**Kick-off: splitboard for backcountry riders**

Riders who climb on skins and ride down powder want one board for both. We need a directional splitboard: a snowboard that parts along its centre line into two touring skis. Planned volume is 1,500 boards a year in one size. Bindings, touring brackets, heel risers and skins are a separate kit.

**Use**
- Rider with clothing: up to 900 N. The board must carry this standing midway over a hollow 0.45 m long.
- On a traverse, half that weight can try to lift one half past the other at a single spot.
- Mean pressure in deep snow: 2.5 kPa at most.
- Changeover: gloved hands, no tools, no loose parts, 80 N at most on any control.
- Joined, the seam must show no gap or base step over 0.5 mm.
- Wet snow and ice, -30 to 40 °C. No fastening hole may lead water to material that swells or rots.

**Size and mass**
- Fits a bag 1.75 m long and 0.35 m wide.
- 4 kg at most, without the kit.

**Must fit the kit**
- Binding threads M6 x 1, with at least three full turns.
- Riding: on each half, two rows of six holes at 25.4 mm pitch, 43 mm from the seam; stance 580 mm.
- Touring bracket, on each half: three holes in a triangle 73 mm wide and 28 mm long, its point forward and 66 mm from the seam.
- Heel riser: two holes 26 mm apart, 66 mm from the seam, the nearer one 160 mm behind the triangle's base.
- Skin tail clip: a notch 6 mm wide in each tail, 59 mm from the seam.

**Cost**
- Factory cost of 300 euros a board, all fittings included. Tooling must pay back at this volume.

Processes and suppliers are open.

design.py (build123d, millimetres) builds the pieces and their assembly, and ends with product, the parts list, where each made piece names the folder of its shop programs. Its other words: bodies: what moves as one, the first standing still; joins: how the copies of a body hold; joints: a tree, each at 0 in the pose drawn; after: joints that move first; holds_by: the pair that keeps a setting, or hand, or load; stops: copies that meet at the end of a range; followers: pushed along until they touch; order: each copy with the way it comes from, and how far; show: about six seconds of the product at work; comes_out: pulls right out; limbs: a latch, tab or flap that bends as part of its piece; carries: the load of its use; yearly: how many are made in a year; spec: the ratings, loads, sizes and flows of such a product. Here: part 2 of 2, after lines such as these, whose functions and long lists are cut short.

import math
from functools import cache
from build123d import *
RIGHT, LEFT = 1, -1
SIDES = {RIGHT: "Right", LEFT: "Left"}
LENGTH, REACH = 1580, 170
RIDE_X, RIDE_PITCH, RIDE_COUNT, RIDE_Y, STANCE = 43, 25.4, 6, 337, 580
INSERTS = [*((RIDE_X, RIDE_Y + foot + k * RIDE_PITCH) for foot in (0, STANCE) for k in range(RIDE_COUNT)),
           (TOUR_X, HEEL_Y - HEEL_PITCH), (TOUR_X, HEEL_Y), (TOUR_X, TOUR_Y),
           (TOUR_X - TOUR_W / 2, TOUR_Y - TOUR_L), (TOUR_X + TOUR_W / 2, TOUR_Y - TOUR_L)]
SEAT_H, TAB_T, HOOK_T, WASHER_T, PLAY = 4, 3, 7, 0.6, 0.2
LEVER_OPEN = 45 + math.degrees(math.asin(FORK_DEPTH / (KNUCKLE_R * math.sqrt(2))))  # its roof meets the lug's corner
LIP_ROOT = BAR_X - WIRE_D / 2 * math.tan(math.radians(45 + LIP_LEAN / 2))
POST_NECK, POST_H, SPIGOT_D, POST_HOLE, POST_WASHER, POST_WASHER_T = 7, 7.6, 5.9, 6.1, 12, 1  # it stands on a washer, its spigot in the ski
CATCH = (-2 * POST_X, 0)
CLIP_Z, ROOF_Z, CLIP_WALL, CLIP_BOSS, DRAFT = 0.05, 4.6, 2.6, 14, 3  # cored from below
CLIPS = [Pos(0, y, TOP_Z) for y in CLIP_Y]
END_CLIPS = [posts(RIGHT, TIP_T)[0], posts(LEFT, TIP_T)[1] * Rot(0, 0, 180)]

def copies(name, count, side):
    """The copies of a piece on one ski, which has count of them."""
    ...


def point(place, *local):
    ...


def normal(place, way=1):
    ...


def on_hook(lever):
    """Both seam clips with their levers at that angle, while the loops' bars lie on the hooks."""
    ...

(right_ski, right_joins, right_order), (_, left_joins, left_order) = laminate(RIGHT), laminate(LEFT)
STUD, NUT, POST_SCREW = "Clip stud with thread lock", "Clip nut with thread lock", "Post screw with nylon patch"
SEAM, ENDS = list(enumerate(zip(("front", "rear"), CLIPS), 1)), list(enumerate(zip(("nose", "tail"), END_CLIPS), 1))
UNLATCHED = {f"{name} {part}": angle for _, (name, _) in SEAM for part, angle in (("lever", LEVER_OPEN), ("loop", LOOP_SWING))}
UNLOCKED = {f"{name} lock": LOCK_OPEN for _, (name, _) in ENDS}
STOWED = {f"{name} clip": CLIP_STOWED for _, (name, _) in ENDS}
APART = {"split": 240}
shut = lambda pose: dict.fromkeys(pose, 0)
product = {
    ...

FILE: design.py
    "order": [*left_order, *right_order, {"put": ["@Left ski"]}, {"put": ["@Right ski"], "from": [1, 0, 0], "travel": 40},
              *({"put": names, "from": [0, 0, 1], "travel": 20} for names in (
                  copies(STUD, 4, LEFT) + copies(STUD, 4, RIGHT), ["Latch base-1", "Latch base-2"], copies(NUT, 4, LEFT),
                  ["Hook plate-1", "Hook plate-2"], copies("Grip washer", 4, RIGHT), copies(NUT, 4, RIGHT), ["Cam lever-1", "Cam lever-2"], ["Lever pad-1", "Lever pad-2"],
                  copies("Wave washer", 4, RIGHT))),
              {"put": ["Pivot pin-1", "Pivot pin-2"], "from": [0, 1, 0], "travel": 20},
              {"put": ["Loop-1", "Loop-2"], "from": [1, 0, 0], "travel": 20},  # with its legs open; a hand press then closes its ends into the eyes
              *(step for k, (name, place) in ENDS for step in (
                  {"group": f"{name} clip", "steps": [{"put": [f"End clip-{k}"]}, {"put": [f"Lock lever-{k}"], "from": normal(place, -1), "travel": 10}]},
                  {"put": [f"Post washer-{k}", f"Post washer-{k + 2}"], "from": normal(place), "travel": 10},
                  {"put": [f"Friction ring-{k}"], "from": normal(place), "travel": 15},
                  {"put": [f"@{name} clip"], "from": normal(place), "travel": 15},
                  {"put": [f"Post-{k}", f"Post-{k + 2}"], "from": normal(place), "travel": 15},
                  {"put": [f"{POST_SCREW}-{k}", f"{POST_SCREW}-{k + 2}"], "from": normal(place, -1), "travel": 15}))],
    "show": [{"move": pose, "seconds": seconds} for pose, seconds in (
        (UNLOCKED, 0.4), (STOWED, 0.7), (on_hook(LEVER_OPEN / 2), 0.3), (on_hook(LEVER_OPEN), 0.3), (UNLATCHED, 0.4), (APART, 1.1),
        ({"split": 0}, 1.1), (on_hook(LEVER_OPEN), 0.4), (on_hook(LEVER_OPEN / 2), 0.3), (shut(UNLATCHED), 0.3), (shut(STOWED), 0.7), (shut(UNLOCKED), 0.4))],
    "carries": [{"on": [name for side in SIDES for name in copies("Binding insert", len(INSERTS), side)[:2 * RIDE_COUNT]], "newtons": 900}],
    "spec": {"size": [305, LENGTH, None], "grams": 3200, "mates": [["Binding insert-1", "M6"]], "use": "outdoor, wet", "celsius": [-30, 40],
             "loads": [{"on": "Hook plate-1", "newtons": 300, "way": [-1, 0, 0], "at": point(CLIPS[0], LIP_ROOT, 0, HOOK_T)},
                       {"on": "Latch base-1", "newtons": 450, "way": [0, 0, 1], "at": point(CLIPS[0], 0, 0, 0)},
                       {"on": "End clip-1", "newtons": 150, "way": [-1, 0, 0], "at": point(END_CLIPS[0], CATCH[0] - POST_NECK / 2, 0, (ROOF_Z + POST_H) / 2)},
                       {"joint": "front lever", "newtons": 80}]},
}
